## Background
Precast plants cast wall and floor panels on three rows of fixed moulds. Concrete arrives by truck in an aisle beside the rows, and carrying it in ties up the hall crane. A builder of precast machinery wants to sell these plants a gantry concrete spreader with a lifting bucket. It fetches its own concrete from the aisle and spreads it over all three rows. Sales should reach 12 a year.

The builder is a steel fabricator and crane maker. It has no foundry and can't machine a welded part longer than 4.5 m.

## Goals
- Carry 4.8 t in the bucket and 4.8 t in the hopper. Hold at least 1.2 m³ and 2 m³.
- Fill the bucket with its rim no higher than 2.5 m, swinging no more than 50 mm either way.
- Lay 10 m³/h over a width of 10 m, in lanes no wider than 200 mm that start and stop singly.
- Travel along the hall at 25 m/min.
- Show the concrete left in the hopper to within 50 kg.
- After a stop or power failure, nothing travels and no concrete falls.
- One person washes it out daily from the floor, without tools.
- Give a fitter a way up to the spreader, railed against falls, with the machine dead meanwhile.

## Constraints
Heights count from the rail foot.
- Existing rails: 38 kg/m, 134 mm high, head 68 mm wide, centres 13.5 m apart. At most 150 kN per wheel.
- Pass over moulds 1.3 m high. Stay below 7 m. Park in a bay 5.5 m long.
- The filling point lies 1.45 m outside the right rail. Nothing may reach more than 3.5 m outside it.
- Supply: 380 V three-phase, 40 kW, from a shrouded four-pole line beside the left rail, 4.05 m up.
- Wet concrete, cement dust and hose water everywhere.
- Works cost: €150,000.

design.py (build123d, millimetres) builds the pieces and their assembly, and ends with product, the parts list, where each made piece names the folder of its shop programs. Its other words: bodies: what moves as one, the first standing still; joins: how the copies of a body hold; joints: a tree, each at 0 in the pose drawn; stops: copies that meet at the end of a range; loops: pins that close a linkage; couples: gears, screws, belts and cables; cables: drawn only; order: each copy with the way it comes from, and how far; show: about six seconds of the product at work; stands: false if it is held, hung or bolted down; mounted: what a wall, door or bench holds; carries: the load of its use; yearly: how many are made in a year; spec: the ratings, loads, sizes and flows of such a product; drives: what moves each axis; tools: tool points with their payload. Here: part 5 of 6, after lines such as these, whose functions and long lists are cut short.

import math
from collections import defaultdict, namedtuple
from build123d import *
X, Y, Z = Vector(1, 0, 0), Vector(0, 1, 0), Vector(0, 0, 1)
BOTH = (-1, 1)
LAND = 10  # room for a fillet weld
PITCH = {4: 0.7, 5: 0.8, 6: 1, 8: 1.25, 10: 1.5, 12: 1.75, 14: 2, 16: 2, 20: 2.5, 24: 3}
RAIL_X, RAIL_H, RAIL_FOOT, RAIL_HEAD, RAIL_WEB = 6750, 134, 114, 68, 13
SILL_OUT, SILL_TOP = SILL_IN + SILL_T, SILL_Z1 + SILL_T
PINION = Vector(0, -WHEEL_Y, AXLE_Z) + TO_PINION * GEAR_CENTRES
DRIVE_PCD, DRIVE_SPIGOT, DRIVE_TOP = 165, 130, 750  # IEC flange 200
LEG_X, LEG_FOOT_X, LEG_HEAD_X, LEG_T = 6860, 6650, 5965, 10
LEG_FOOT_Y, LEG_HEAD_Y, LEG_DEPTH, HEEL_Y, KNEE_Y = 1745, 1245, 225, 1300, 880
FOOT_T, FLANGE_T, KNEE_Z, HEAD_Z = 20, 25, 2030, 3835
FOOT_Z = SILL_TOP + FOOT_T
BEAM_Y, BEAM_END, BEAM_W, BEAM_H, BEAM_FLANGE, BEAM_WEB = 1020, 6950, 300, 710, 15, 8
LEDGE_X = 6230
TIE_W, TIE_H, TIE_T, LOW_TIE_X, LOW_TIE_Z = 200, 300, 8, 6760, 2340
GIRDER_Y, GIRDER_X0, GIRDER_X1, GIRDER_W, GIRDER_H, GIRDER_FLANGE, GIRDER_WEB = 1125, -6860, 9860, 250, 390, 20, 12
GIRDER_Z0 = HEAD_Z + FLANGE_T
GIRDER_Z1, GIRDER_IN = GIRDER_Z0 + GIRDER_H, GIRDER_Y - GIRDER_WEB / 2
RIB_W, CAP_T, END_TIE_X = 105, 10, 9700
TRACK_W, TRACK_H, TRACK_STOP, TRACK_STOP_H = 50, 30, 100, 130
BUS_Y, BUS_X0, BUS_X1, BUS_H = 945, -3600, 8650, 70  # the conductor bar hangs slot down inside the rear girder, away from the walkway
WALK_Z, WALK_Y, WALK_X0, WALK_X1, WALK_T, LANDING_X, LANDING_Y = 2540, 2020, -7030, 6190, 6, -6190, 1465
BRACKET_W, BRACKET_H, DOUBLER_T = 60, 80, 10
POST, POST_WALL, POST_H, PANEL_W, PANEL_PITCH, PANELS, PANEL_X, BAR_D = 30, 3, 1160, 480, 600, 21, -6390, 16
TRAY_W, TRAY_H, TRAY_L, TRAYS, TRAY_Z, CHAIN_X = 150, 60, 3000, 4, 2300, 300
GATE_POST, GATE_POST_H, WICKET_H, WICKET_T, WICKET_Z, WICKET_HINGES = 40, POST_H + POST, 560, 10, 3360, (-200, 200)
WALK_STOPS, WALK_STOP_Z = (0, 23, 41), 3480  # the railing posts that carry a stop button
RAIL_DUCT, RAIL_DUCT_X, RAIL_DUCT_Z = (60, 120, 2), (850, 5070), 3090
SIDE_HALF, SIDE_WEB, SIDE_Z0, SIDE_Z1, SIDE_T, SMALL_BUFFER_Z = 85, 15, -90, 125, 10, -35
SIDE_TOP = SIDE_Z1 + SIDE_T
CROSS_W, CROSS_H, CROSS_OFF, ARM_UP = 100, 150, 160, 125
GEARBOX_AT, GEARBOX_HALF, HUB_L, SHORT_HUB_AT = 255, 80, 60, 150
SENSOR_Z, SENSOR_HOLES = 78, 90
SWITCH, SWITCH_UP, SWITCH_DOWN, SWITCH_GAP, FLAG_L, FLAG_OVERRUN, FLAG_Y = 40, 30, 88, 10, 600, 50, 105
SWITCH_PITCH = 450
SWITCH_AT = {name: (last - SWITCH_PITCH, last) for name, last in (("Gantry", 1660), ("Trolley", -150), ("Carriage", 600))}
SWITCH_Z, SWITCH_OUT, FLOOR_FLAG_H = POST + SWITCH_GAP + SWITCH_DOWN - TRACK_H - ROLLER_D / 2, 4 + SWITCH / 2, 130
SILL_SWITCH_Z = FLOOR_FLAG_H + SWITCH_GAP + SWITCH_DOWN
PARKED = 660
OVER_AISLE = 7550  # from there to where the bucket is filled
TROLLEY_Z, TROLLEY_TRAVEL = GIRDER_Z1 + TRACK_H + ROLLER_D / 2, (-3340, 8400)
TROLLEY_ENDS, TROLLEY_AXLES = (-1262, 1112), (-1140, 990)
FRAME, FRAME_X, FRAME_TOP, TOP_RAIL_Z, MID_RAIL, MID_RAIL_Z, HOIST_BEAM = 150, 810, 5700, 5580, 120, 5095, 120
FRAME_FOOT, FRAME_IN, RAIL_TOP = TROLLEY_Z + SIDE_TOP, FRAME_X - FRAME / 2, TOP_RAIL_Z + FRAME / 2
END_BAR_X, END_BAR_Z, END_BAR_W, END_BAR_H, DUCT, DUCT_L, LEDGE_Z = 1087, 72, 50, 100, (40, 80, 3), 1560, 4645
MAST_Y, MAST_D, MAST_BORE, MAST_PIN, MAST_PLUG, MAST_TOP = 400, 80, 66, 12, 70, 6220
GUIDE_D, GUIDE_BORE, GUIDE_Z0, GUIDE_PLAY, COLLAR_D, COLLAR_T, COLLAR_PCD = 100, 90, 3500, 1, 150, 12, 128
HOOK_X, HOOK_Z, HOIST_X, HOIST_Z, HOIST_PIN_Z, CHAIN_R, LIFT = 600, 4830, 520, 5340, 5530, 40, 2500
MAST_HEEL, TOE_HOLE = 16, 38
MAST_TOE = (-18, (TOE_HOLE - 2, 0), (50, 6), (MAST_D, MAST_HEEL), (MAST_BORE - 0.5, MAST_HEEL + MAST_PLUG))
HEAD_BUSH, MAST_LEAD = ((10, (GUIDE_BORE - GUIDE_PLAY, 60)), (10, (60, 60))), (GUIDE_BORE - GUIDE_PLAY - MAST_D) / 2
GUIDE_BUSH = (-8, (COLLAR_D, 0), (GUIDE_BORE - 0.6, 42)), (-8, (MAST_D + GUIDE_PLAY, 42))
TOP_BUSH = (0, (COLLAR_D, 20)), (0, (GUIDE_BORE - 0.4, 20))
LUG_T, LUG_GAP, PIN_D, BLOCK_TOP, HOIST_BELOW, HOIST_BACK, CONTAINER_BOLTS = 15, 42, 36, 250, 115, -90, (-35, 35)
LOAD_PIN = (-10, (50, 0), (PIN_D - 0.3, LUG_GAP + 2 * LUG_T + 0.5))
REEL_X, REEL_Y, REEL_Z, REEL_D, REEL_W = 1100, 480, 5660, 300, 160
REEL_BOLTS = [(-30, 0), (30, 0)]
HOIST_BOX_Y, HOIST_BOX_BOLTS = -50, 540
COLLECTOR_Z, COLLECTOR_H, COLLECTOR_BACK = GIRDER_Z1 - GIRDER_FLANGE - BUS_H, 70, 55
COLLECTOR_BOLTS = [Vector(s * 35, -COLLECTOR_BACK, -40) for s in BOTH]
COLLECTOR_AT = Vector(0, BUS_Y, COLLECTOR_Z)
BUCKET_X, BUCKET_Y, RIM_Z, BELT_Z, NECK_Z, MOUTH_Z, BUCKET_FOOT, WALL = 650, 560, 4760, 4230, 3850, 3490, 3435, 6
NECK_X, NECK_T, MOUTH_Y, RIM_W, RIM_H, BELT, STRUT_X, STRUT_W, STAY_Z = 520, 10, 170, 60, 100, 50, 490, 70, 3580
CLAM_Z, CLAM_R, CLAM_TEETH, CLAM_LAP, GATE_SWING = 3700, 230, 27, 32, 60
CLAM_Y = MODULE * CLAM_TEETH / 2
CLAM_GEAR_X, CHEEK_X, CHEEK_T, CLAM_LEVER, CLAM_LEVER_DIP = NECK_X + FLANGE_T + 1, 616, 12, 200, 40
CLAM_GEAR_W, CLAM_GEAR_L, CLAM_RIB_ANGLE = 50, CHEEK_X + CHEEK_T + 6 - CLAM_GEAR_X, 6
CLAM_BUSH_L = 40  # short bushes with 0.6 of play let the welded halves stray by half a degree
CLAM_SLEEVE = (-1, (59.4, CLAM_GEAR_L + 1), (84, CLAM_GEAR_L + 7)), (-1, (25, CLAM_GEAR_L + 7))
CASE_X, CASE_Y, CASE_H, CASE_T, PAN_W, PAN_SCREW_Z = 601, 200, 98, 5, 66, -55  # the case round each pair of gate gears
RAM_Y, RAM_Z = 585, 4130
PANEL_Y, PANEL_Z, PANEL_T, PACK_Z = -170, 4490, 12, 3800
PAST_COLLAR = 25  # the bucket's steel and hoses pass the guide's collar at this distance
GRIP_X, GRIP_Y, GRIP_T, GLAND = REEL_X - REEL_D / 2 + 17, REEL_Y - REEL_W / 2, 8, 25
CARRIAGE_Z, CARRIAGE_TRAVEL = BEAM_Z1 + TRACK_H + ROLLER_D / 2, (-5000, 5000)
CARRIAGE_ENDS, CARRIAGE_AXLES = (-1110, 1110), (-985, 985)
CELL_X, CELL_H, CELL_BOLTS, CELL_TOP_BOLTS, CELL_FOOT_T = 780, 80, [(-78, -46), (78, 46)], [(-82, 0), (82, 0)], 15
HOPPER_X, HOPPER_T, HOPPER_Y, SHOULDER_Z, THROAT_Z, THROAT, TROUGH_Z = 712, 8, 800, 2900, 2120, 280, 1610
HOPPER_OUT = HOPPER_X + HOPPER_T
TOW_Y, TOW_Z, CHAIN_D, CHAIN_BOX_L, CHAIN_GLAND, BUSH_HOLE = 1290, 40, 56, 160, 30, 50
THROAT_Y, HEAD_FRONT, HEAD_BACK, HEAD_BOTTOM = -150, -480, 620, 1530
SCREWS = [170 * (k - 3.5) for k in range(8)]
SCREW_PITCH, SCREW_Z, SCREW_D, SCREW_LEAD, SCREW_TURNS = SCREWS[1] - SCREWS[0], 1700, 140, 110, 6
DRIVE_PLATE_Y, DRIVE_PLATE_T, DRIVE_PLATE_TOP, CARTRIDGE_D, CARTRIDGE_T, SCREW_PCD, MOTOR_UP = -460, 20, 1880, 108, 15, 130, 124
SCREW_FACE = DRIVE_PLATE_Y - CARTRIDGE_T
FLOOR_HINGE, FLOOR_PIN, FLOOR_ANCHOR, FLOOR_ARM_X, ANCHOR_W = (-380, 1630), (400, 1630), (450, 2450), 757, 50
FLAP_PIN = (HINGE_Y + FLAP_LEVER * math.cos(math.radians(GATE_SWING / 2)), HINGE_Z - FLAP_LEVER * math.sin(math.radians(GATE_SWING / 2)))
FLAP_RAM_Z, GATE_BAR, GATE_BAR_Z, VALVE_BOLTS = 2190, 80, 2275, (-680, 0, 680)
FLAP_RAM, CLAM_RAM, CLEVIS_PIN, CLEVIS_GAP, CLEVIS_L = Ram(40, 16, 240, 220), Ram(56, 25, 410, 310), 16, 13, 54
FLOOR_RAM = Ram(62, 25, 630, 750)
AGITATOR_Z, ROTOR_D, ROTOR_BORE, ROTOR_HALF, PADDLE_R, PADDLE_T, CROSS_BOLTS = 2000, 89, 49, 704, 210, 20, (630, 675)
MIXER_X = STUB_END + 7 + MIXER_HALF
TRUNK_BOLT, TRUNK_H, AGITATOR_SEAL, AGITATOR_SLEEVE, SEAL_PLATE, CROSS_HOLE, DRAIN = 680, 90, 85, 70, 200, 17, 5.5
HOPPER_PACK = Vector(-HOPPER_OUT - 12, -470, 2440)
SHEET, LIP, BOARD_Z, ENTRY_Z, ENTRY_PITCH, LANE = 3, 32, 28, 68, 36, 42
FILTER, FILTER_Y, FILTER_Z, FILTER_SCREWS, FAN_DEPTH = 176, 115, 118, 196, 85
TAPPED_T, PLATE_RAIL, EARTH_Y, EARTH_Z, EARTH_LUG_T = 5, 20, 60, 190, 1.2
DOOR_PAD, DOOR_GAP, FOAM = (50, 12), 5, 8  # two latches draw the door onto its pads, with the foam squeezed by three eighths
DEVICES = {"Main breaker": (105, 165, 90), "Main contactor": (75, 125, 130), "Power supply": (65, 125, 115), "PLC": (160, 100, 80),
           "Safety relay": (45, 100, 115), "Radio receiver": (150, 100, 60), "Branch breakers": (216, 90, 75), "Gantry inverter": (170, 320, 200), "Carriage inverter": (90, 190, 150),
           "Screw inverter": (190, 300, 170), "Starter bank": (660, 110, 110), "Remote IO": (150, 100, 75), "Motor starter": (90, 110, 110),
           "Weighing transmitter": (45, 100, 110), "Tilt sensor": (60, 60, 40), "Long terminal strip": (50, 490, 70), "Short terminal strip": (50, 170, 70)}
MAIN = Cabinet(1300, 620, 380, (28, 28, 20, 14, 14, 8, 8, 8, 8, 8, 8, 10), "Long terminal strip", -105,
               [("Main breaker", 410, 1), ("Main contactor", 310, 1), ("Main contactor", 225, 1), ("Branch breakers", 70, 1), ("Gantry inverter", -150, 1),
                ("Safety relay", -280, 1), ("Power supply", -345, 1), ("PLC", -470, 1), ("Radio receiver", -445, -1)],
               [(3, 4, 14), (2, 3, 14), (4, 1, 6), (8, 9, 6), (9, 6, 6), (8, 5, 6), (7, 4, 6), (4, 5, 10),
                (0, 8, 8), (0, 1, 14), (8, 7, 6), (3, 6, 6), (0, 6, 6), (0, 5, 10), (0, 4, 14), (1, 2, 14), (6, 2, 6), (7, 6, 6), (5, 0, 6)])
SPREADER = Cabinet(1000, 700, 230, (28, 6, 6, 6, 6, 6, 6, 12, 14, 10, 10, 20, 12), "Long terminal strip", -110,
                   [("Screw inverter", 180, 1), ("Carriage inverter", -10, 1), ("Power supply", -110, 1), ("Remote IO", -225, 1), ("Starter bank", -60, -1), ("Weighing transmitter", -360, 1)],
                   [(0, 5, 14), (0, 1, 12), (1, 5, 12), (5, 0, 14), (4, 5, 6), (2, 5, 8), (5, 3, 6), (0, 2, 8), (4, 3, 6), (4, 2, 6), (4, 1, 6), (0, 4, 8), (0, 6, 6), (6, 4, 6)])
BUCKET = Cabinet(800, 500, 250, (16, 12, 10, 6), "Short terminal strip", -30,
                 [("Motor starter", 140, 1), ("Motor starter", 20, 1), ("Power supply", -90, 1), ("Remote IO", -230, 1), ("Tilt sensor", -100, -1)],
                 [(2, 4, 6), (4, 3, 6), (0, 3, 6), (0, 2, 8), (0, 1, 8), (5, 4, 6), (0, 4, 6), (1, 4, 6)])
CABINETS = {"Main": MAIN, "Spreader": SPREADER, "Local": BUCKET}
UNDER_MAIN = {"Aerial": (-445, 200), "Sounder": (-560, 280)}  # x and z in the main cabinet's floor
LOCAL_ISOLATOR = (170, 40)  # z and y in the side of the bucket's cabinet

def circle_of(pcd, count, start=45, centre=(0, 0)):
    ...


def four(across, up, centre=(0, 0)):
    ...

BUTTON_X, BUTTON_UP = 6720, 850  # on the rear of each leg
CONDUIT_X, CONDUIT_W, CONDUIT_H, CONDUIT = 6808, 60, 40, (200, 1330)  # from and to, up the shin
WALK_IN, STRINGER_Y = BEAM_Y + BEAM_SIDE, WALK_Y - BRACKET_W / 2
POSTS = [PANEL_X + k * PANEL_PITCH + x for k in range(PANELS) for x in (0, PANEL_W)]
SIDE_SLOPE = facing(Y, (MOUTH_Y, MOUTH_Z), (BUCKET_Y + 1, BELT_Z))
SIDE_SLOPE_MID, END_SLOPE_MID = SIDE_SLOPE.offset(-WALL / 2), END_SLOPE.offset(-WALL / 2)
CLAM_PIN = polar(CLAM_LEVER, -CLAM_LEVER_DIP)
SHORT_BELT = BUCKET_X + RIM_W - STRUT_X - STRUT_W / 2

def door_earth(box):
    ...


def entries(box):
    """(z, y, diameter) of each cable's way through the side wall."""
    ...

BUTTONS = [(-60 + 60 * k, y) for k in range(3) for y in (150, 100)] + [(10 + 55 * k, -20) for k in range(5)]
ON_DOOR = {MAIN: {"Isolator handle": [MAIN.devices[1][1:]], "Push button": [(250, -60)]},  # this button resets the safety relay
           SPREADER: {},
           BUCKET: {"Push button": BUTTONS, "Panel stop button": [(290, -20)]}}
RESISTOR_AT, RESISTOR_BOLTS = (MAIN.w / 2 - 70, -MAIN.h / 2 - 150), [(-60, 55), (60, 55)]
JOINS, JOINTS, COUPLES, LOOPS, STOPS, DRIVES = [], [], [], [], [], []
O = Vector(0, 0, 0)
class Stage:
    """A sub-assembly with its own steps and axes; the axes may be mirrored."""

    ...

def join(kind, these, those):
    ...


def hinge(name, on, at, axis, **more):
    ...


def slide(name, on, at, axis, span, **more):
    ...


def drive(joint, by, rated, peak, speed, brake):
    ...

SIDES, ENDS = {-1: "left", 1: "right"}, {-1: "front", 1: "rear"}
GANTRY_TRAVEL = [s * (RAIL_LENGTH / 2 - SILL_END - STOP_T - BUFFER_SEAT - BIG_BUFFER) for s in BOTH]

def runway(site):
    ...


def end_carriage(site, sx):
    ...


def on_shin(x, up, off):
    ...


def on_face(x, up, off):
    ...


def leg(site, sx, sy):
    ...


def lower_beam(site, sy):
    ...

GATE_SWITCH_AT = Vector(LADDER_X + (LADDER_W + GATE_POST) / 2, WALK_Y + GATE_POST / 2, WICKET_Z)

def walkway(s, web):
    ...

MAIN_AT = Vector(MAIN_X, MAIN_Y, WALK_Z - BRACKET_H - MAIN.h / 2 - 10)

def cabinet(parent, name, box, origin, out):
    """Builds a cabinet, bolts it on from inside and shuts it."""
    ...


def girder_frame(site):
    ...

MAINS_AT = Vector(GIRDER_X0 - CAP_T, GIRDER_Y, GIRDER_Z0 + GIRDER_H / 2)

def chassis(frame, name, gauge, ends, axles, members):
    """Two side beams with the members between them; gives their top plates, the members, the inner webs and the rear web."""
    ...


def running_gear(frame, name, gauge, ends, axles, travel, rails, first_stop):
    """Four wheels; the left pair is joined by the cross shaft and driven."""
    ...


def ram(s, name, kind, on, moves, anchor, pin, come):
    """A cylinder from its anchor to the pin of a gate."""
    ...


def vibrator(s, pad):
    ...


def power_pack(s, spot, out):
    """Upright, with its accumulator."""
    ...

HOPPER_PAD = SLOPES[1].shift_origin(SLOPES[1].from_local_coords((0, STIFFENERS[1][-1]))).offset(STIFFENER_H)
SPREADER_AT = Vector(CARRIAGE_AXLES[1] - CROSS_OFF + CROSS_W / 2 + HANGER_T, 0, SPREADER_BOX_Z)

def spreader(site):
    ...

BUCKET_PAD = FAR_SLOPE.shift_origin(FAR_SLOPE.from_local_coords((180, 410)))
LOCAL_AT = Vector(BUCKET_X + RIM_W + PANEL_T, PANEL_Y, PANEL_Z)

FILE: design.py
def bucket_weldment(b):
    sides, slopes, struts = [], [], []
    ends = b.put("Bucket end", b.lay(X * (WALL / 2 - BUCKET_X), Y, Z))
    for sy in BOTH:
        s = b.within(y=Y * sy)
        sides += s.put("Bucket side", s.lay(Y * (BUCKET_Y - WALL / 2), X, Z), come=Y * 200, weld=ends)
        slopes += s.put("Bucket side slope", s.lay_on(SIDE_SLOPE_MID), come=Z * -200, weld=sides[-1:])
        for piece, up, along in (("Lip rib", 120, SIDE_SLOPE.x_dir), ("Slope rib", 565, SIDE_SLOPE.y_dir)):
            s.put(piece, s.lay(SIDE_SLOPE.from_local_coords((0, up)), along, SIDE_SLOPE.z_dir), come=SIDE_SLOPE.z_dir * 500, weld=slopes[-1:])
    ends += b.put("Bucket end", b.lay(X * (BUCKET_X - WALL / 2), Y, Z), come=X * 200, weld=sides)
    for sx, end in zip(BOTH, ends):
        s = b.within(x=X * sx)
        slope = s.put("Bucket end slope", s.lay_on(END_SLOPE_MID), come=Vector(300, 0, -100), weld=[end] + slopes)
        neck = s.put("Bucket neck", s.lay(X * (NECK_X - NECK_T / 2), Y, Z), come=Vector(300, 0, -100), weld=slope + slopes)
        s.put("Pivot pad", s.lay((NECK_X + FLANGE_T / 2, 0, CLAM_Z), Y, Z), come=X * 300, weld=neck)
        hood = s.put("Gear hood", s.lay(((NECK_X + CASE_X) / 2, 0, CLAM_Z), Y, Z), come=X * 300, weld=neck)
        s.put("Gear shield", s.lay((CASE_X + SHEET / 2, 0, CLAM_Z), Y, Z), come=X * 300, weld=hood)
        for k in BOTH:
            s.put("Bucket lug", s.lay((HOOK_X, k * (LUG_GAP + LUG_T) / 2, HOOK_Z), X, Z), come=Z * 500, weld=[end])
        rim = s.put("End rim", s.lay((BUCKET_X + RIM_W / 2, 0, RIM_Z - RIM_H / 2), X, Z), come=X * 200, weld=[end])
        belt = s.put("End belt", s.lay((BUCKET_X + RIM_W / 2, 0, BELT_Z + BELT / 2), X, Z), come=X * 200, weld=[end])
    for sy, side in zip(BOTH, sides):
        s, out, y = b.within(y=Y * sy), Y * 200, BUCKET_Y + BELT / 2
        top = s.put("Side rim", s.lay((0, BUCKET_Y + RIM_W / 2, RIM_Z - RIM_H / 2), Y, Z), come=out, weld=[side])
        pair = s.put("Bucket strut", *[s.lay((k * STRUT_X, BUCKET_Y + RIM_W / 2, (BUCKET_FOOT + RIM_Z - RIM_H) / 2)) for k in BOTH], come=out, weld=[side] + top)
        s.put("Bucket stay", *[s.lay((0, y, z), Y, Z) for z in (STAY_Z, BELT_Z + BELT / 2)], come=out, weld=pair)
        short = s.put("Short belt", *[s.lay((k * (BUCKET_X + RIM_W - SHORT_BELT / 2), y, BELT_Z + BELT / 2), Y, Z) for k in BOTH], come=out, weld=[side])
        for piece, strut in zip(short, pair):
            join("weld", [piece], [strut])
        s.put("Bucket rib", s.lay((0, y, (BELT_Z + BELT + RIM_Z - RIM_H) / 2), Y, X), come=out, weld=[side])
        s.put("Ram lug", s.lay((CHEEK_X + CHEEK_T / 2, RAM_Y, RAM_Z), Y, Z), come=out, weld=short[1:])
        struts += pair[1:]
    b.put("Vibrator pad", b.lay_on(BUCKET_PAD.offset(LUG_T / 2)), come=Y * -500, weld=slopes[:1])
    b.put("Hose hook", b.lay((-BUCKET_X, 30 - BUCKET_Y, RIM_Z - RIM_H - LAND), X, Z), come=X * -200, weld=ends[:1])
    b.put("Cabinet plate", b.lay(LOCAL_AT - X * (PANEL_T / 2), Y, Z), come=X * 200, weld=rim + belt)
    b.put("Cable grip arm", b.lay(Z * (BELT_Z + BELT / 2)), come=X * 200, weld=belt)
    b.put("Mast foot", b.lay(Z * (BUCKET_FOOT - LUG_T / 2)), come=Z * -100, weld=struts)
    for piece, out in (("Cable gland", Z), ("Gland nut", -Z)):
        b.put(piece, b.aim(Vector(GRIP_X, GRIP_Y, BELT_Z + BELT / 2) + out * (GRIP_T / 2), out), come=[out * 50, X * 200])


def bucket_gate(b):
    gears = []
    for sy in BOTH:
        side, pivot = b.within(y=Y * sy), Vector(0, CLAM_Y, CLAM_Z)
        span = {"range": [0, GATE_SWING]} if sy < 0 else {}
        s = side.aside(body=hinge(ENDS[sy] + " gate", "bucket", side.at(pivot), X * sy, **span))
        shell, down = s.put("Gate shell", s.lay(pivot, Y, Z)), -Z.rotate(Axis.X, CLAM_RIB_ANGLE)
        s.put("Shell rib", s.lay(pivot + down * (CLAM_R + WALL), X, down), come=down * 100, weld=shell)
        for out in (-X, X):
            cheek = s.put("Gate cheek", s.lay(pivot + out * (CHEEK_X + CHEEK_T / 2), Y, Z), come=out * 100, weld=shell)
            gears += s.put("Gate gear", s.aim(pivot + out * CLAM_GEAR_X, out, Y.rotate(Axis.X, (sy < 0) * 180 / CLAM_TEETH)), come=[out * -50, Z * 200], weld=cheek)
        for out, gear in zip((-X, X), gears[-2:]):
            s.put("Gate bush", s.aim(pivot + out * (CLAM_GEAR_X + CLAM_GEAR_L - CLAM_BUSH_L - 4), out), come=out * 120, press=[gear])
        side.add(s.body + " half", s, [Vector(0, 24, -6), Z * -500])
        for out in (-X, X):
            side.put("Gate sleeve", side.aim(pivot + out * CLAM_GEAR_X, out), come=out * 110)
            side.bolts(24, 120, [pivot + out * (CLAM_GEAR_X + CLAM_SLEEVE[0][-1][1])], out)
        x = CHEEK_X + CHEEK_T / 2
        cylinder = ram(side, s.body, "Gate", "bucket", s.body, (x, RAM_Y, RAM_Z), pivot + Vector(x, *CLAM_PIN), [Y * 500])
        if sy < 0:
            drive(s.body, cylinder, 1450, 3000, 15, True)
    for sx in BOTH:
        middle = Vector(sx * (NECK_X + CASE_X) / 2, 0, CLAM_Z)
        b.put("Gear pan", b.lay(middle, Y, Z), come=[Z * -60, Y * 1000])
        for out in (-Y, Y):
            b.bolts(6, 12, [middle + out * (CASE_Y + CASE_T / 2 + SHEET) + Z * PAN_SCREW_Z], out)
    COUPLES.append({"follows": "rear gate", "drive": "front gate", "ratio": 1, "between": [gears[3], gears[1]]})
    STOPS.append({"joint": "front gate", "at": 0, "between": ["Gate shell-1", "Gate shell-2"]})


def load_pin(s, middle, along, body=None):
    start = Vector(middle) - along * (LUG_GAP / 2 + LUG_T)
    pin = s.put("Load pin", s.aim(start, along), come=[along * -100, Y * -600, Z * 1500], body=body)
    s.end_washer("End washer", start + along * LOAD_PIN[-1][1], along, body, away=[Y * 600, Z * 1500])
    return pin

def hoist_frame(s, tops, end_bar):
    posts = []
    for sy, top in zip(BOTH, tops):
        side = s.within(Y * (sy * GIRDER_Y), y=Y * sy)
        pair = side.put("Frame post", *[side.lay((sx * FRAME_X, 0, (FRAME_FOOT + FRAME_TOP) / 2)) for sx in BOTH], come=Y * 300, weld=[top])
        side.put("Top rail", side.lay((0, 0, TOP_RAIL_Z), Y, Z), come=Y * 300, weld=pair)
        middle = side.put("Middle rail", side.lay((0, 0, MID_RAIL_Z), Y, Z), come=Y * 300, weld=pair)
        for sx, post in zip(BOTH, pair):
            side.put("Frame gusset", side.lay((sx * FRAME_IN, 0, MID_RAIL_Z + MID_RAIL / 2), X * -sx, Z), come=Y * 300, weld=[post] + middle)
            side.put("Post ledge", side.lay((sx * FRAME_X, FRAME / 2 + 15, LEDGE_Z)), come=Y * 300, weld=[post])
            cap = side.put("Post cap", side.lay((sx * FRAME_X, 0, FRAME_TOP + CAP_T / 2)), weld=[post])
            side.put("Lifting eye", side.lay((sx * FRAME_X, 45, FRAME_TOP + CAP_T), X, Z), weld=cap)
        posts += pair
    rails = s.put("Left end rail", s.lay((-FRAME_X, 0, TOP_RAIL_Z), X, Z), weld=posts[::2]) + s.put("Right end rail", s.lay((FRAME_X, 0, TOP_RAIL_Z), X, Z), weld=posts[1::2])
    bracket = s.put("Guide bracket", s.lay((FRAME_X, MAST_Y, TROLLEY_Z + END_BAR_Z)), come=Z * -400, weld=end_bar)
    guide = s.put("Guide tube", s.lay((FRAME_X, MAST_Y, 0)), come=Z * -1400, weld=bracket + rails[1:])
    s.put("Guide flange", s.lay((FRAME_X, MAST_Y, GUIDE_Z0 + COLLAR_T / 2)), come=Z * -100, weld=guide)
    s.put("Reel arm", s.lay((REEL_X, REEL_Y + 5, REEL_Z), X, Z), come=X * 300, weld=rails[1:])
    beam = s.aside()
    tube = beam.put("Hoist beam", s.lay(Z * (RAIL_TOP + HOIST_BEAM / 2), Y, Z))
    for sx in BOTH:
        for k in BOTH:
            beam.put("Hoist hanger", s.lay((sx * (HOOK_X + k * (LUG_GAP + LUG_T) / 2), 0, HOIST_PIN_Z), Y, Z), come=X * (sx * 400), weld=tube)
    s.add("hoist beam", beam, Z * 500)
    join("weld", tube, rails)


def guide_bushes(s):
    """About the mast's axis."""
    collar_z = GUIDE_Z0 + GUIDE_BUSH[0][0] - COLLAR_T
    s.put("Guide bush", s.lay(Z * GUIDE_Z0), come=Z * -100)
    collar = s.put("Guide collar", s.lay(Z * (collar_z + COLLAR_T / 2)), come=Z * -100)
    s.bolts(8, 30, [(x, y, collar_z) for x, y in circle_of(COLLAR_PCD, 4)], -Z)
    s.put("Mast wiper", s.lay(Z * collar_z), come=Z * -100, press=collar)
    s.put("Top bush", s.lay(Z * RAIL_TOP))
    s.washered(8, 30, [(x, y, RAIL_TOP + TOP_BUSH[0][-1][1]) for x, y in circle_of(COLLAR_PCD, 4)], Z)


def mast(s):
    """About its axis. It is let down through the guide into the bucket's foot."""
    m = s.aside(body="bucket")
    tube = m.put("Mast", m.lay(Z * MAST_TOP))
    head, toe = m.put("Mast head", m.lay(Z * MAST_TOP)), m.put("Mast toe", m.lay(Z * BUCKET_FOOT), come=Z * -200, rests=["Mast foot-1"])
    for plug, z in ((head, MAST_TOP - MAST_PLUG / 2), (toe, BUCKET_FOOT + MAST_HEEL + MAST_PLUG / 2)):
        m.put("Spring pin", m.aim((-37.5, 0, z), X), come=X * 120, press=plug + tube)
    m.put("Head bush", m.lay(Z * MAST_TOP))
    m.end_washer("Large end washer", Z * (MAST_TOP + HEAD_BUSH[0][-1][1]), Z)
    s.add("mast", m, Z * 2600)
    s.end_washer("End washer", Z * (BUCKET_FOOT + MAST_TOE[0]), -Z, "bucket")


def trolley(site):
    frame = site.aside((PARKED, 0, TROLLEY_Z), body=slide("trolley", "gantry", (PARKED, 0, GIRDER_Z1 + TRACK_H), X, [t - PARKED for t in TROLLEY_TRAVEL], lifts_off=True))
    s = frame.within(Z * -TROLLEY_Z)
    slide("lift", "trolley", s.at(FRAME_X, MAST_Y, GUIDE_Z0), -Z, [0, LIFT], moves="bucket", after={"trolley": OVER_AISLE})
    tops, across, webs, _ = chassis(frame, "Trolley", GIRDER_Y, TROLLEY_ENDS, TROLLEY_AXLES, [("Trolley cross member", X * (TROLLEY_AXLES[0] + CROSS_OFF)), ("End bar", (END_BAR_X, 0, END_BAR_Z))])
    s.put("Collector arm", s.lay(O, Y, Z), come=Z * -400, weld=webs[1:])
    for sy, web in zip(BOTH, webs):
        s.put("Bucket guide", *[s.lay(X * (sx * STRUT_X), Y * sy, Z) for sx in BOTH], come=Z * -500, weld=[web])
    middle = Vector(-20, -GIRDER_Y - SIDE_HALF - DUCT[0] / 2, 10)
    duct = frame.put("Cable duct", frame.lay(middle, Y, Z), come=Y * -100, weld=["Trolley web-2"])
    hoist_frame(s, tops, across[1:])
    guide = s.within((FRAME_X, MAST_Y, 0))
    guide_bushes(guide)
    for out in (-X, X):
        frame.put("Duct bush", frame.aim(middle + out * (DUCT_L / 2), out), come=[out * 30, Y * -100], press=duct)
    frame.put("Cable bush", frame.lay((GRIP_X, GRIP_Y, END_BAR_Z + 6)), come=[Z * 100, X * 400], press=["Guide bracket-1"])
    running_gear(frame, "Trolley", GIRDER_Y, TROLLEY_ENDS, TROLLEY_AXLES, TROLLEY_TRAVEL, "Upper track", 5)
    s.put("Cable reel", s.aim((REEL_X, REEL_Y, REEL_Z), -Y))
    s.bolts(10, 20, [(REEL_X + x, REEL_Y + 10, REEL_Z) for x, _ in REEL_BOLTS], Y)
    wall = Vector(-FRAME_X - FRAME / 2, HOIST_BOX_Y, TOP_RAIL_Z)
    s.put("Hoist control box", s.lay(wall, -Y, Z), come=X * -500)
    s.bolts(8, 16, [wall + Vector(-4, k * HOIST_BOX_BOLTS / 2, 0) for k in BOTH], -X)
    b = s.aside(body="bucket")
    bucket_weldment(b)
    bucket_gate(b)
    vibrator(b, BUCKET_PAD)
    power_pack(b, (LOCAL_AT.X, PANEL_Y, PACK_Z), X)
    box = cabinet(b, "Local", BUCKET, LOCAL_AT, X)
    hoists = []
    for sx in BOTH:
        h = s.within(x=X * sx)
        seat = h.lay((HOIST_X, 0, HOIST_Z), X, Z)
        hoists.append(h.unit(Z * -2200, ("Chain hoist", seat), ("Hook block", h.lay((HOOK_X, 0, HOOK_Z), X, Z), "bucket")))
        join("rests", hoists[-1][:1], load_pin(h, (HOOK_X, 0, HOIST_PIN_Z), X))
        h.put("Chain container", seat, come=[X * -20, Z * -2200])
        h.bolts(8, 16, [(HOIST_X + HOIST_BACK - 5, y, HOIST_Z) for y in CONTAINER_BOLTS], -X, away=[X * -150, Z * -2200])
    s.add("bucket", b, Z * -2900)
    for sx, hoist in zip(BOTH, hoists):
        join("rests", load_pin(s, (sx * HOOK_X, 0, HOOK_Z), Y, "bucket"), hoist[1:])
        STOPS.append({"joint": "lift", "at": 0, "between": hoist[::-1]})
    mast(guide)
    drive("lift", hoists[1], 62800, 78500, 100, True)
    site.add("trolley", frame, Z * 1300)
    s.steps = site.steps
    s.put("Trolley collector", s.lay(COLLECTOR_AT), come=[Z * -380, Y * 3000])
    s.bolts(10, 20, [COLLECTOR_AT + spot - Y * 10 for spot in COLLECTOR_BOLTS], -Y)
    return box


SITE = Stage("runway")
runway(SITE)
slide("gantry", "runway", (0, 0, RAIL_H), Y, GANTRY_TRAVEL, lifts_off=True)
drive("gantry", [end_carriage(SITE, sx) for sx in BOTH][1], 10000, 15000, 492, True)
for leg_x in BOTH:
    for leg_y in BOTH:
        leg(SITE, leg_x, leg_y)
GANTRY = Stage("gantry", steps=SITE.steps)
(FRONT_WEB, _), (REAR_WEB, WALKWAY_WEB) = (lower_beam(SITE, sy) for sy in BOTH)
for tie_x in BOTH:
    GANTRY.put("Lower tie", GANTRY.lay((tie_x * LOW_TIE_X, 0, LOW_TIE_Z), X, Z), come=X * (tie_x * 600), weld=FRONT_WEB + REAR_WEB)
walkway(GANTRY, WALKWAY_WEB)
MAIN_BOX = cabinet(GANTRY, "Main", MAIN, MAIN_AT, Y)
MAIN_BOX.put("Braking resistor", MAIN_BOX.lay(RESISTOR_AT), come=Z * 700)
MAIN_BOX.bolts(10, 20, [Vector(RESISTOR_AT) + Vector(x, y, 10) for x, y in RESISTOR_BOLTS], Z)
SPREADER_BOX = spreader(SITE)
girder_frame(SITE)
LOCAL_BOX = trolley(SITE)


# Cleats every 300 mm hold the open runs to the steel; they are left out

CABLES = []
BEND = 4  # bend radius, in diameters
EARTH = "#9bbf2a plastic"


def cable(d, *runs, finish="black rubber"):
    """Each run is a stage and the corners of the way in it; the corners are rounded."""
    corners = [(s.body, s.at(p)) for s, *points in runs for p in points]
    legs = [b - a for (_, a), (_, b) in zip(corners, corners[1:])]
    ways = [leg.normalized() for leg in legs]
    wanted = [0, *[BEND * d * math.tan(math.radians(a.get_angle(b)) / 2) for a, b in zip(ways, ways[1:])], 0]
    room = [leg.length / max(leg.length, a + b) for leg, a, b in zip(legs, wanted, wanted[1:])]
    through = [(*corners[0], ways[0])]
    for k, (body, p) in enumerate(corners[1:-1], 1):
        setback = wanted[k] * min(room[k - 1], room[k])
        through += [(body, p - ways[k - 1] * setback, ways[k - 1]), (body, p + ways[k] * setback, ways[k])]
    through.append((*corners[-1], ways[-1]))
    CABLES.append({"d": d, "finish": finish, "through": [a for a, b in zip(through, through[1:]) if (b[1] - a[1]).length > 0.5] + through[-1:]})


def terminal(stage, box, k):
    """The diameter of a cabinet's cable, and its end on the terminal strip."""
    (piece, x, _), (z, y, d) = box.devices[0], entries(box)[k]
    return d, stage.at(x + DEVICES[piece][0] / 2, y, z)


def switch_link(s, switch, way, out):
    """The second limit switch of an axis is plugged into the lead of the first."""
    start = switch + out * 10
    cable(6, (s, start, start + Z * 60, start + Z * 60 + way * SWITCH_PITCH, start + way * SWITCH_PITCH))


def cabinet_wires(s, box):
    for k, (first, second, d) in enumerate(box.wires):
        z, y, way = BOARD_Z + 12 + 14 * (k % 4), box.lane - (15 if box is MAIN else 10) * (k // 4), []
        for n, side in ((first, 1), (second, -1)):
            piece, x, middle = box.devices[n]
            w, h, _ = DEVICES[piece]
            x += side * w / 4 + min(7, w / 16) * (k // 4 - 1) if n else -w / 2
            way += [(x, middle - math.copysign(h / 2, middle - box.lane), z), (x, y, z)][::side] if n else [(x, y, z)]
        cable(d, (s, *way), finish="black plastic" if d > 6 else "blue plastic")
    if box is not BUCKET:
        _, x, y = next(device for device in box.devices if device[0] == "Power supply")
        start, fan = Vector(x, y - 45, BOARD_Z + DEVICES["Power supply"][2]), Vector(FAN_DEPTH - TAPPED_T - box.w / 2, -FILTER_Y, FILTER_Z + 80)
        cable(6, (s, start, (x, start.Y, fan.Z), (x, fan.Y, fan.Z), fan), finish="blue plastic")
    (x, y), top, skin, wall = door_earth(box), device_face(box, 0).Z, box.d + DOOR_GAP - 3, box.w / 2 - 3
    bight, z = box.w / 2 - 30, box.d - 30
    cable(5, (s, (x, -EARTH_Y, top), (x, -EARTH_Y, z), (bight, -EARTH_Y, z)), (door_of(s, box), (bight, y - 70, z), (x, y - 70, skin), (x, y - 20, skin)), finish=EARTH)
    cable(5, (s, (x, EARTH_Y, top), (x, EARTH_Y, top + 30), (wall, EARTH_Y, top + 30), (wall, EARTH_Y, EARTH_Z - 20)), finish=EARTH)


def device_face(box, k):
    piece, x, y = box.devices[k]
    return Vector(x, y, BOARD_Z + DEVICES[piece][2])


def door_of(s, box):
    return s.aside(body=next(name.lower() + " door" for name in CABINETS if CABINETS[name] is box))


def button_back(box, spot):
    return Vector(*spot, box.d + DOOR_GAP + SHEET - 45)


def door_lead(s, box, d, start, spot, up):
    """To a button on the door, by a bight that twists along the hinge."""
    end, bight = button_back(box, spot), box.w / 2 - 25 - 3 * d
    z = end.Z - 6 * d
    cable(d, (s, start, (start.X, start.Y, z), (start.X, up, z), (bight, up, z)), (door_of(s, box), (bight, end.Y, z), (end.X, end.Y, z), end), finish="blue plastic")


def panel_wires():
    door_lead(MAIN_BOX, MAIN, 6, device_face(MAIN, 6), ON_DOOR[MAIN]["Push button"][0], -250)
    for k, (x, z) in zip((9, 8), UNDER_MAIN.values()):
        start, end = device_face(MAIN, k), Vector(x, 15 - MAIN.h / 2, z)
        cable(6, (MAIN_BOX, start, (start.X, start.Y, z), end + Y * 40, end), finish="blue plastic")
    door_lead(LOCAL_BOX, BUCKET, 6, device_face(BUCKET, 0), ON_DOOR[BUCKET]["Panel stop button"][0], 170)
    door_lead(LOCAL_BOX, BUCKET, 8, device_face(BUCKET, 4), BUTTONS[-1], 200)
    backs = [button_back(BUCKET, spot) for spot in BUTTONS[2::-1] + BUTTONS[3:]]
    for a, b in zip(backs, backs[1:]):  # the loom's cores go on from button to button
        cable(4, (door_of(LOCAL_BOX, BUCKET), a, a - Z * 20, b - Z * 20, b), finish="blue plastic")
    start, end = device_face(BUCKET, 0) - Y * 30, Vector(45 - TAPPED_T - BUCKET.w / 2, *LOCAL_ISOLATOR[::-1])
    cable(8, (LOCAL_BOX, start, (start.X, start.Y, 150), (end.X + 150, start.Y, 150), end + X * 50, end), finish="black plastic")


def on_leg(z, off):
    """On the middle of the leg's inner side."""
    share = (z - FOOT_Z) / (HEAD_Z - FOOT_Z)
    return Vector(LEG_FOOT_X + share * (LEG_HEAD_X - LEG_FOOT_X) + LAND - off, LEG_FOOT_Y + share * (LEG_HEAD_Y - LEG_FOOT_Y) - LEG_DEPTH / 2, z)


def along_tray(k, lane, end, *runs):
    """From the main cabinet over the tray's rim, and along its floor to x = end."""
    d, start = terminal(MAIN_BOX, MAIN, k)
    x, y, over, floor = start.X - 680 + 55 * k, WALK_IN + lane, TRAY_Z + 130, TRAY_Z + d / 2 + 0.5
    cable(d, (GANTRY, start, (x, start.Y, start.Z), (x, y + 220, over), (x, y, over), (x + math.copysign(6 * d - 30, end - x), y, floor), (end, y, floor)), *runs)


def gantry_cables():
    tray_end, sill, beside = TRAY_L * TRAYS / 2 + 60, SILL_TOP + 8, LEG_X + 16
    left, right = (GANTRY.within(x=X * sx) for sx in BOTH)

    def down_leg(k, s, lane, x, off, *onward):
        y, knee = WALK_IN + lane, on_shin(x, CONDUIT[1] + 130 - lane, off)
        along_tray(k, lane, s.at(tray_end, 0, 0).X, (s, (LEDGE_X - lane, y, knee.Z), (LEDGE_X - lane, knee.Y, knee.Z), knee, *onward))

    def past_foot(x, z):
        """Out of the conduit, and round the outside of the front foot."""
        return [on_shin(x, CONDUIT[0] - 70, 20), (x, 1000, sill), (x, -950, sill), (beside, -1180, z), (beside, -1800, z)]

    for n, s in enumerate((left, right)):
        down_leg(3 + n, s, 22, CONDUIT_X + 16, 20, *past_foot(CONDUIT_X + 16, FOOT_Z + 30), (beside, PINION.Y, FOOT_Z + 130), (beside, PINION.Y, PINION.Z + 330))
        top = PINION + Vector(RAIL_X, 32, DRIVE_TOP + 60)
        down_leg(5 + n, s, 42, CONDUIT_X, 20, *past_foot(CONDUIT_X, FOOT_Z + 50), (beside, top.Y + 60, FOOT_Z + 150), (beside, top.Y + 60, top.Z), top + Y * 60, top)
        x, up, top = BUTTON_X, BUTTON_UP, on_face(BUTTON_X, 1770, 5)
        along_tray(7 + n, 70, s.at(tray_end, 0, 0).X, (s, (LEDGE_X + 30, WALK_IN + 70, top.Z), (LEDGE_X + 30, top.Y, top.Z), top, on_face(x, up + 200, 5), on_face(x, up + 100, 30), on_face(x, up + 35, 30)))
        rear, front = ([spot(x, up - 35, 30), spot(x, up - 100, 30), spot(x, up - 200, 5), spot(x, 60, 10)] for spot in (on_face, on_shin))
        inside = LEG_FOOT_X - 30
        cable(8, (s, *rear, (inside, rear[-1].Y, rear[-1].Z), (inside, HEEL_Y - 100, rear[-1].Z), (x, 1000, sill)), (s.within(y=-Y), (x, 1150, sill), *front[::-1]))
    switch, x, z = Vector(RAIL_X + SILL_OUT + SWITCH_OUT, SWITCH_AT["Gantry"][1], SILL_SWITCH_Z + SWITCH_UP), CONDUIT_X - 16, FOOT_Z + 80
    down_leg(9, right, 56, x, 20, on_shin(x, CONDUIT[0] - 70, 20), (x, 1130, z), (switch.X, 1110, z), (switch.X, 1110, switch.Z + 100), switch + Z * 100, switch)
    switch_link(right, switch, -Y, X)
    shoes, edge = MAINS_AT + Vector(-285, 0, -110), LEG_HEAD_Y + 28
    along_tray(0, 92, -tray_end, (left, on_leg(TRAY_Z + 80, 16), on_leg(HEAD_Z - 330, 20), (LEG_HEAD_X - 40, edge + 20, HEAD_Z - 130), (LEG_HEAD_X + 200, edge, HEAD_Z - 40)),
               (GANTRY, (shoes.X + 200, edge, HEAD_Z - 40), (shoes.X, shoes.Y, HEAD_Z - 40), shoes))
    x, past, z = LEG_HEAD_X - 30, GIRDER_Y - GIRDER_W / 2 - 14, COLLECTOR_Z + BUS_H / 2
    along_tray(2, 92, tray_end, (right, on_leg(TRAY_Z + 80, 12), on_leg(HEAD_Z - 300, 12), (x, past, HEAD_Z - 60), (x, past, GIRDER_Z0 + 80), (x, past + 90, z - 130), (x, past + 90, z), (x, BUS_Y + 28, z)))
    deck, arm, loop = WALK_Z + WALK_T, CARRIAGE_Z + TOW_Z, -2900
    along_tray(1, TOW_Y - WALK_IN, CHAIN_X, (GANTRY, (CHAIN_X, TOW_Y, deck - CHAIN_GLAND)))
    low, high = (z + CHAIN_D / 2 + 1 for z in (deck, arm))
    cable(CHAIN_D, (GANTRY, (CHAIN_X - CHAIN_BOX_L / 2, TOW_Y, low), (loop, TOW_Y, low), (loop, TOW_Y, high)), (CARRIAGE, (-CHAIN_BOX_L / 2, TOW_Y, high)), finish="black plastic")
    (d, feed), sag = terminal(SPREADER_BOX, SPREADER, 0), arm - 150
    cable(d, (CARRIAGE, (0, TOW_Y, arm - CHAIN_GLAND), (0, TOW_Y, sag), (240, TOW_Y, sag), (240, TOW_Y, feed.Z), (240, 850, feed.Z), (feed.X - PARKED, 850, feed.Z), feed - X * PARKED))
    d, start = terminal(MAIN_BOX, MAIN, 11)
    end = MAIN_BOX.at(RESISTOR_AT[0] + 140, RESISTOR_AT[1] + 35, ENTRY_Z)
    cable(d, (GANTRY, start, (end.X, start.Y, start.Z), end))


def walkway_cables():
    """The stop circuit runs from button to button along the railing, and ends at the gate switch."""
    behind, duct = WALK_Y + POST + 5, WALK_Y + POST + RAIL_DUCT[0] / 2

    def drop(k, side, y):
        x, front = POSTS[k], WALK_Y - LEG_T - 30
        return [(x + 20 * side, front, WALK_STOP_Z - 35), (x + 20 * side, front, WALK_STOP_Z - 100), (x + 50 * side, y, WALK_STOP_Z - 200), (x + 50 * side, y, RAIL_DUCT_Z)]

    (left, middle, right), (d, start) = WALK_STOPS, terminal(MAIN_BOX, MAIN, 10)
    x, z, up = start.X - 200, WALK_Z - BRACKET_H / 2, drop(right, 1, behind)[::-1]
    cable(d, (GANTRY, start, (x, start.Y, start.Z), (x, behind, start.Z), (x, behind, z), (up[0][0], behind, z), *up[1:]))
    cable(d, (GANTRY, *drop(right, -1, duct), *drop(middle, 1, duct)[::-1]))
    cable(d, (GANTRY, *drop(middle, -1, behind), *drop(left, 1, behind)[::-1]))
    first, second = drop(left, -1, behind)[:2]
    cable(d, (GANTRY, first, (*second[:2], WICKET_Z), GATE_SWITCH_AT + X * 60, GATE_SWITCH_AT + X * 30))


def to_vibrator(pad, side, up=-1):
    return [pad.from_local_coords((x * side, y * up, z)) for x, y, z in ((250, 160, 32), (0, 160, 32), (0, 110, LUG_T + 134), (0, 30, LUG_T + 134))]


def spreader_cables():
    s, wall, under = CARRIAGE, HOPPER_OUT + 25, CARRIAGE_Z + CROSS_H / 2

    def lead(k, y, z, *way):
        """Out of the cabinet's side as far as y, then up or down to z."""
        d, start = terminal(SPREADER_BOX, SPREADER, k)
        start -= X * PARKED
        cable(d, (s, start, (start.X, y, start.Z), (start.X, y, z), *way))

    def loom(k, *way):
        """Out of the cabinet's side, and back over the cross member."""
        d, start = terminal(SPREADER_BOX, SPREADER, k)
        start -= X * PARKED
        y, z = 570 + 22 * k, under + 10 + 10 * k
        cable(d, (s, start, (start.X, y, start.Z), (CELL_X + 80, y, z), *[(*p, z) if len(p) == 2 else p for p in way]))

    for k, (x, y) in enumerate(four(2 * CELL_X, 2 * (BEAM_Y - 45)), 1):
        across = [(CELL_X, 830), (x, 830)] if x < 0 else [(x, 570 + 22 * k)]
        loom(k, *across, (x, y * 0.9), (x, y * 0.96, CARRIAGE_Z + SIDE_TOP + CELL_H / 2), (x, y, CARRIAGE_Z + SIDE_TOP + CELL_H / 2))
    end, z = CARRIAGE_ENDS[1] + SIDE_T + 28, CARRIAGE_Z + SENSOR_Z
    loom(5, (CELL_X + 20, 680), (CELL_X + 20, -800), (end, -800, z), (end, 33 - BEAM_Y, z))
    switch, z = Vector(SWITCH_AT["Carriage"][1], BEAM_Y + SIDE_HALF + SWITCH_OUT, CARRIAGE_Z + SWITCH_Z + SWITCH_UP), CARRIAGE_Z + SIDE_TOP + 5
    lead(6, 800, z, (SPREADER_AT.X + ENTRY_Z, switch.Y, z), (switch.X, switch.Y, z), switch)
    switch_link(s, switch, -X, Y)
    box = Vector(CARRIAGE_AXLES[0] + 135, BEAM_Y - GEARBOX_AT, CARRIAGE_Z - 275)
    z = under + 20
    lead(7, 848, z, (-wall, 848, z), (-wall, 848, box.Z + 120), (-wall, box.Y, box.Z), box)
    box = Vector(35 - MIXER_X, THROAT_Y - 135, AGITATOR_Z + 420)
    z = SHOULDER_Z - 160
    lead(8, 840, z, (-wall + 10, 840, z), (-wall + 10, box.Y, z), (-wall + 10, box.Y, box.Z), box)
    way = to_vibrator(HOPPER_PAD, -1)
    lead(9, 720, way[0].Z, (wall, way[0].Y, way[0].Z), *way)
    bank = Vector(660, THROAT_Y + FLAP_PIN[0] + GATE_BAR / 2 + 32, GATE_BAR_Z)
    lead(10, 680, bank.Z, (wall, bank.Y, bank.Z), bank)
    trunk, z, front = Vector(540, THROAT_Y + DRIVE_PLATE_Y - 5, DRIVE_PLATE_TOP + TRUNK_H), 2595, THROAT_Y + HEAD_FRONT - 40
    d, start = terminal(SPREADER_BOX, SPREADER, 11)
    start -= X * PARKED
    cable(d, (s, start, (start.X, 640, start.Z), (wall, 640, z), (wall, -300, z), (wall, front, 2200), (trunk.X, front, 2200), trunk + Z * 90, trunk))
    box, z = HOPPER_PACK + Vector(-185, 40, 130), SHOULDER_Z - 130
    lead(12, 845, z, (-wall - 10, 845, z), (-wall - 10, box.Y + 90, z), (box.X, box.Y + 90, z), box + Y * 90, box)
    for k in BOTH:  # pressure and return
        start, high, y, z = HOPPER_PACK + Vector(-58, 55, 20 * k), 2630 + 20 * k, 690 + 20 * k, bank.Z - 130 - 20 * k
        cable(14, (s, start, (start.X, -320 - 20 * k, start.Z), (start.X, -320 - 20 * k, high), (start.X, y, high), (start.X, y, z), (20 * k - 585, bank.Y + 10, z), (20 * k - 585, bank.Y + 10, bank.Z - 22)))
    anchor = Vector(FLOOR_ARM_X + FLOOR_RAM.outer / 2 + 10, THROAT_Y + FLOOR_ANCHOR[0], FLOOR_ANCHOR[1])
    along = (Vector(0, *FLOOR_PIN) - Vector(0, *FLOOR_ANCHOR)).normalized()
    for sx in BOTH:
        side = s.within(x=X * sx)
        for x, down in ((480, CLEVIS_L + 20), (540, FLOOR_RAM.barrel - 20)):
            start, port = Vector(x, bank.Y + 22, bank.Z), anchor + along * down
            cable(10, (side, start, start + Y * 90, (port.X + 60, start.Y + 90, port.Z)), (side.aside(body=SIDES[sx] + " floor barrel"), port + X * 60, port))
    switch = Vector(-FLOOR_ARM_X, anchor.Y + FLOOR_RAM.outer / 2, anchor.Z) + along * (anchor.Z - bank.Z)
    cable(6, (s, (-bank.X, bank.Y, bank.Z), (switch.X, bank.Y, bank.Z)), (s.aside(body="left floor barrel"), switch))
    for n, x in enumerate(SCREWS, 1):
        top = Vector(x, THROAT_Y + SCREW_FACE - 230, SCREW_Z + MOTOR_UP + 90)
        cable(10, (s, (x, trunk.Y - 30, top.Z + 40), top + Z * 40, top))
        for dx, down in ((35, CLEVIS_L + 20), (55, FLAP_RAM.barrel - 20)):
            port, start = Vector(x + FLAP_RAM.outer / 2 + 10, THROAT_Y + FLAP_PIN[0], FLAP_RAM_Z - down), Vector(x + dx, bank.Y - 12, bank.Z - 22)
            cable(10, (s, start, start - Z * 50), (s.aside(body=f"outlet {n} barrel"), port + X * (dx + 20), port))


def trolley_cables():
    s, face, floor, roof = TROLLEY, -FRAME_X - FRAME / 2, TOP_RAIL_Z - 360, TOP_RAIL_Z + 70

    def down_post(d, y, out, sy, *way):
        """From the floor of the control box along the end rail and down a post."""
        x, z, clear = face - out, floor - 60 - 3 * d, HOIST_BOX_Y + sy * 330
        cable(d, (s, (x, y, floor), (x, y, z), (x, clear, z), (x, clear, TOP_RAIL_Z), (x, sy * GIRDER_Y, TOP_RAIL_Z), (x, sy * GIRDER_Y, FRAME_FOOT + 330), *way))

    end, z = COLLECTOR_AT + Vector(-110, -40, -45), FRAME_FOOT + 20
    down_post(20, 100, 16, 1, (face - 16, 860, FRAME_FOOT + 200), (face - 16, 860, z), (-300, 860, z), (-300, 860, end.Z), end - X * 70, end)
    box = Vector(TROLLEY_AXLES[0] + 112, GIRDER_Y - GEARBOX_AT, TROLLEY_Z + 330)
    down_post(12, 100, 40, 1, box + Z * 90, box)
    duct, end, z = -GIRDER_Y - SIDE_HALF - 20, TROLLEY_ENDS[1] + SIDE_T + 28, TROLLEY_Z + SENSOR_Z
    x, low = face - 10, TROLLEY_Z - 5
    down_post(6, -250, 10, -1, (x, duct, FRAME_FOOT + 40), (x, duct, low), (DUCT_L / 2 + 20, duct, low), (DUCT_L / 2 + 110, duct - 60, low), (end, duct - 60, z), (end, -GIRDER_Y - 33, z))
    switch = Vector(SWITCH_AT["Trolley"][0], GIRDER_Y + SIDE_HALF + SWITCH_OUT, TROLLEY_Z + SWITCH_Z + SWITCH_UP)
    down_post(6, 100, 56, 1, (face - 56, switch.Y, FRAME_FOOT + 20), (switch.X, switch.Y, FRAME_FOOT + 20), switch)
    switch_link(s, switch, X, Y)
    over = RAIL_TOP + HOIST_BEAM / 2
    for sx in BOTH:
        x = sx * HOIST_X
        cable(14, (s, (face - 40, sx * 110, roof), (face - 40, sx * 110, over), (x - 20, sx * 110, over), (x, sx * 210, over - 100), (x, sx * 210, HOIST_Z + 100)))
        for k in BOTH:
            x = sx * HOOK_X + k * CHAIN_R
            cable(20, (s, (x, 0, HOIST_Z - HOIST_BELOW)), (HUNG, (x, 0, HOOK_Z + BLOCK_TOP)), finish="blackened steel")
    rings = Vector(REEL_X - REEL_D / 2 + 25, REEL_Y - 30, REEL_Z + 6)
    cable(16, (s, (face - 40, 150, roof), (face - 40, 150, over + 30), (FRAME_IN - 60, 150, over + 30), (rings.X - 85, 250, rings.Z), rings - X * 85, rings))


def bucket_cables():
    s = HUNG
    (feed_d, feed), (pack_d, pack), (shaker_d, shaker) = ((d, p - X * PARKED) for d, p in (terminal(LOCAL_BOX, BUCKET, k) for k in range(3)))
    turn, sag = PANEL_Y + BUCKET.w / 2 + 79, BELT_Z - 330
    cable(feed_d, (TROLLEY, (GRIP_X, GRIP_Y, REEL_Z)), (s, (GRIP_X, GRIP_Y, BELT_Z + BELT), (GRIP_X, GRIP_Y, sag), (GRIP_X - 40, turn - 40, sag), (GRIP_X - 40, turn - 10, feed.Z), (feed.X, turn + 8, feed.Z), feed))
    motor = Vector(LOCAL_AT.X + 195, PANEL_Y + 40, PACK_Z + 130)
    cable(pack_d, (s, pack, (pack.X, turn - 4, pack.Z), (motor.X - 50, turn - 4, BELT_Z), (motor.X, turn - 100, motor.Z), motor))
    y, z = 15 - BUCKET_Y, BELT_Z - 60  # inside the strut, which the bucket guides rub
    way = to_vibrator(BUCKET_PAD, 0.8, 1)  # from above, clear of the opening gate
    cable(shaker_d, (s, shaker, (shaker.X, turn - 10, shaker.Z), (LOCAL_AT.X + 12, turn - 10, z), (LOCAL_AT.X + 12, y, z), (way[0].X, y, z), *way))
    anchor = Vector(CHEEK_X + CHEEK_T / 2 + CLAM_RAM.outer / 2 + 10, RAM_Y, RAM_Z)
    along = Vector(0, CLAM_Y + CLAM_PIN[0] - RAM_Y, CLAM_Z + CLAM_PIN[1] - RAM_Z).normalized()
    inside, ahead = FRAME_X - COLLAR_D / 2 - PAST_COLLAR - 5, MAST_Y - COLLAR_D  # the rear hoses and the switch's lead pass between the gate and the guide's collar
    for sy in BOTH:
        barrel = s.aside(y=Y * sy, body=ENDS[sy] + " gate barrel")
        for dz, down in ((20, CLEVIS_L + 20), (-20, CLAM_RAM.barrel - 20)):
            start, port = Vector(LOCAL_AT.X + 24, PANEL_Y + sy * 55, PACK_Z + dz), anchor + along * down
            way = [start - Y * 50] if sy < 0 else [start + Y * 90, Vector(inside, start.Y + 200, start.Z)]
            cable(10, (s, start, *way), (barrel, (way[-1].X, port.Y, port.Z), port))
    (d, start), switch = terminal(LOCAL_BOX, BUCKET, 3), anchor + along * 200 - X * 10
    start -= X * PARKED
    cable(d, (s, start, (start.X, turn - 25, start.Z), (start.X, ahead, BELT_Z), (inside, ahead, switch.Z + 40)), (barrel, switch + X * 50, switch))


CARRIAGE, TROLLEY, HUNG = (Stage(body, X * PARKED) for body in ("carriage", "trolley", "bucket"))
gantry_cables()
walkway_cables()
spreader_cables()
trolley_cables()
bucket_cables()
panel_wires()
for box_stage, box_kind in ((MAIN_BOX, MAIN), (SPREADER_BOX, SPREADER), (LOCAL_BOX, BUCKET)):
    cabinet_wires(box_stage, box_kind)

S355, S235, C45, CRMO, INOX = "structural steel S355", "mild steel S235", "steel C45", "alloy steel 42CrMo4", "stainless steel 304"
ACETAL = "acetal (POM)"
GREEN, ORANGE, RED, DARK, SLATE, PALE, STEEL = "#45a02e paint", "#e08a1e paint", "#c8372d paint", "#2f3338 paint", "#5f7380 paint", "#d5d6d2 paint", "steel"


def made(material, finish, *names):
    return {name: {"folder": name.lower().replace(" ", "_"), "material": material, "finish": finish} for name in names}


def bought(what, finish, kg, *threads, material="steel"):
    return {"bought": what, "finish": finish, "material": material, "grams": kg * 1000, "threads": list(threads)}


def thread(d, start, end, male=False, pitch=None):
    return {"male": male, "d": d, "pitch": pitch or PITCH[d], "from": start, "to": end}


GANTRY_MOTOR = "helical-bevel geared motor 380 V 3 kW, gearbox 35:1, flange 200, output bearing hub extended by 60, shaft 40 x 80, with spring brake"
TRAVERSE_MOTOR = "helical-bevel geared motor 380 V 1.5 kW, gearbox 45:1, hollow shaft 40, with spring brake and torque arm"
SCREW_MOTOR = "parallel-shaft geared motor 380 V 1.5 kW in the long 80 frame, gearbox 40:1, hollow shaft 35, flange 160"
MIXER_MOTOR = "helical-bevel geared motor 380 V 4 kW, gearbox 70:1, hollow shaft 55, with torque arm"
HOIST = "electric chain hoist 3.2 t, two falls, 6 m/min, with brake motor 380 V 3.7 kW, encoder, gearbox, overload clutch, upper and lower limit switches, chain end stop and hook block"
OUTLET_RAM, GATE_RAM = "hydraulic cylinder 25/16 x 110, 100 bar, fork ends", "hydraulic cylinder 40/25 x 200, 100 bar, fork ends, with end switch 24 V"
FLOOR_CYLINDER = "hydraulic cylinder 50/25 x 530, 100 bar, fork ends, with pilot check valve and end switch 24 V"
FORK_THREAD = thread(12, (-CLEVIS_GAP / 2, 0, 0), (-CLEVIS_GAP / 2 - 18, 0, 0))

PIECES = {
    **made(S355, GREEN, "Stop base", "Stop face", "Stop gusset",
           "Sill top", "Sill inner web", "Sill outer web", "Sill diaphragm", "Sill bottom", "Sill cleat", "Sill end", "Seat ring", "Roller bracket", "Wheel hood", "Guard post", "Buffer seat",
           "Leg face", "Leg outer side", "Leg inner side", "Leg diaphragm", "Leg back", "Leg shin", "Knee plate", "Foot plate", "Head plate",
           "Beam top flange", "Beam bottom flange", "Beam web", "Beam diaphragm", "Beam cap", "Beam sole", "Lower tie", "Lower track", "Track stop", "Stop cap",
           "Walkway bracket", "Walkway stringer", "Landing bearer", "Railing post", "Hand rail", "Long hand rail", "Hinge post", "Switch post", "Track flag",
           "Girder web", "Girder top flange", "Girder bottom flange", "Girder rib", "Girder cap", "Collector cap", "Upper track", "End tie",
           "Saddle belly", "Saddle cheek", "Saddle lid", "Bus bracket", "Splice plate",
           "Trolley top", "Trolley web", "Carriage top", "Carriage web", "Side beam bottom", "Side beam end", "Trolley cross member", "Carriage cross member",
           "Torque lug", "Trolley cross shaft", "Carriage cross shaft", "Coupling flange", "End bar", "Collector arm", "Cable duct",
           "Frame post", "Top rail", "Middle rail", "Frame gusset", "Post cap", "Lifting eye", "Left end rail", "Right end rail", "Guide bracket", "Guide tube", "Guide collar",
           "Reel arm", "Hoist beam", "Hoist hanger", "Mast", "Guide flange", "Bucket guide", "Post ledge", "Tow arm", "Spreader hanger",
           "Floor beam", "Trough comb", "Trough liner", "Floor arm", "Trough cheek", "Floor pad", "Wash floor stop", "Anchor bar", "Drive rib", "Hopper stiffener", "Hopper lug",
           "Trough floor", "Trough divider", "Hopper front", "Hopper rear", "Hopper end", "Outlet tube", "Gate rib", "Drive plate", "Gate bar", "Flap ram lug",
           "Seal plate", "Hopper arm", "Arm foot", "Hopper beam", "Deck rib", "Deck", "Torque pad", "Pack pad", "Hopper grid", "Grid rib", "Flap hub", "Flap lever", "Flap"),
    **made(S235, GREEN, "Guard cover", "Guard band", "Guard pan", "Guard back", "Leg conduit", "Button pad", "Cable tray", "Web doubler", "Walkway deck",
           "Floor flag", "Laser target", "Toe board", "Short toe board", "Long toe board", "Knee rail", "Long knee rail", "Landing guard", "Ladder stile", "Ladder rung",
           "Wicket", "Chain channel", "Glide bar", "Collector screen", "Web cover"),
    **made(S355, ORANGE, "Bucket side", "Bucket end", "Bucket side slope", "Bucket end slope", "Bucket neck", "Pivot pad", "Bucket lug", "End rim", "End belt",
           "Side rim", "Bucket strut", "Bucket stay", "Short belt", "Bucket rib", "Ram lug", "Vibrator pad", "Hose hook", "Cabinet plate", "Cable grip arm",
           "Mast foot", "Lip rib", "Slope rib", "Gate shell", "Shell rib", "Gate cheek", "Gate gear"),
    **made(S235, ORANGE, "Gear hood", "Gear shield", "Gear pan"),
    **made(ACETAL, "black plastic", "Guide bush", "Top bush", "Head bush"),
    **made(S355, STEEL, "Agitator tube", "Paddle arm", "Paddle blade", "Screw core", "End washer", "Large end washer", "Small end washer"),
    **made(S235, DARK, "Main hanger", "Rail duct"),
    **made(S235, PALE, "Plate rail", "Door pad", "Hinge pad", *[f"{box} {part}" for box in CABINETS for part in ("shell", "side", "entry side", "mounting plate", "door")]),
    **made(C45, GREEN, "Open housing", "Screw cartridge", "Coupling hub", "Torque spacer", "Mast head", "Mast toe"),
    **made(C45, STEEL, "Gantry spacer", "Wheel spacer", "Travel gear"),
    **made(C45, "chrome", "Gate sleeve", "Floor sleeve"),
    **made(INOX, "stainless steel", "Hinge rod"),
    **made(CRMO, STEEL, "Gantry drive axle", "Gantry idle axle", "Travel pinion", "Track wheel", "Floating wheel", "Idle axle", "Driven axle", "Motor axle", "Load pin",
           "Idle stub", "Drive stub", "Screw shaft", "Wear sleeve"),
    "Hopper vibrator pad": {"folder": "vibrator_pad", "material": S355, "finish": GREEN},
    "Floor rail": bought("rail 38 kg/m, GB 2585, cut to 18 m", STEEL, 697),
    "Gantry wheel": bought("double-flanged crane wheel 400 x 130, forged 42CrMo, hardened tread, JB/T 6392", STEEL, 85),
    "Wheel bearing outer ring": bought("spherical roller bearing 22218", STEEL, 1.4),
    "Wheel bearing inner ring": bought("spherical roller bearing 22218", STEEL, 2),
    "Screw bearing outer ring": bought("spherical roller bearing 22208", STEEL, 0.22),
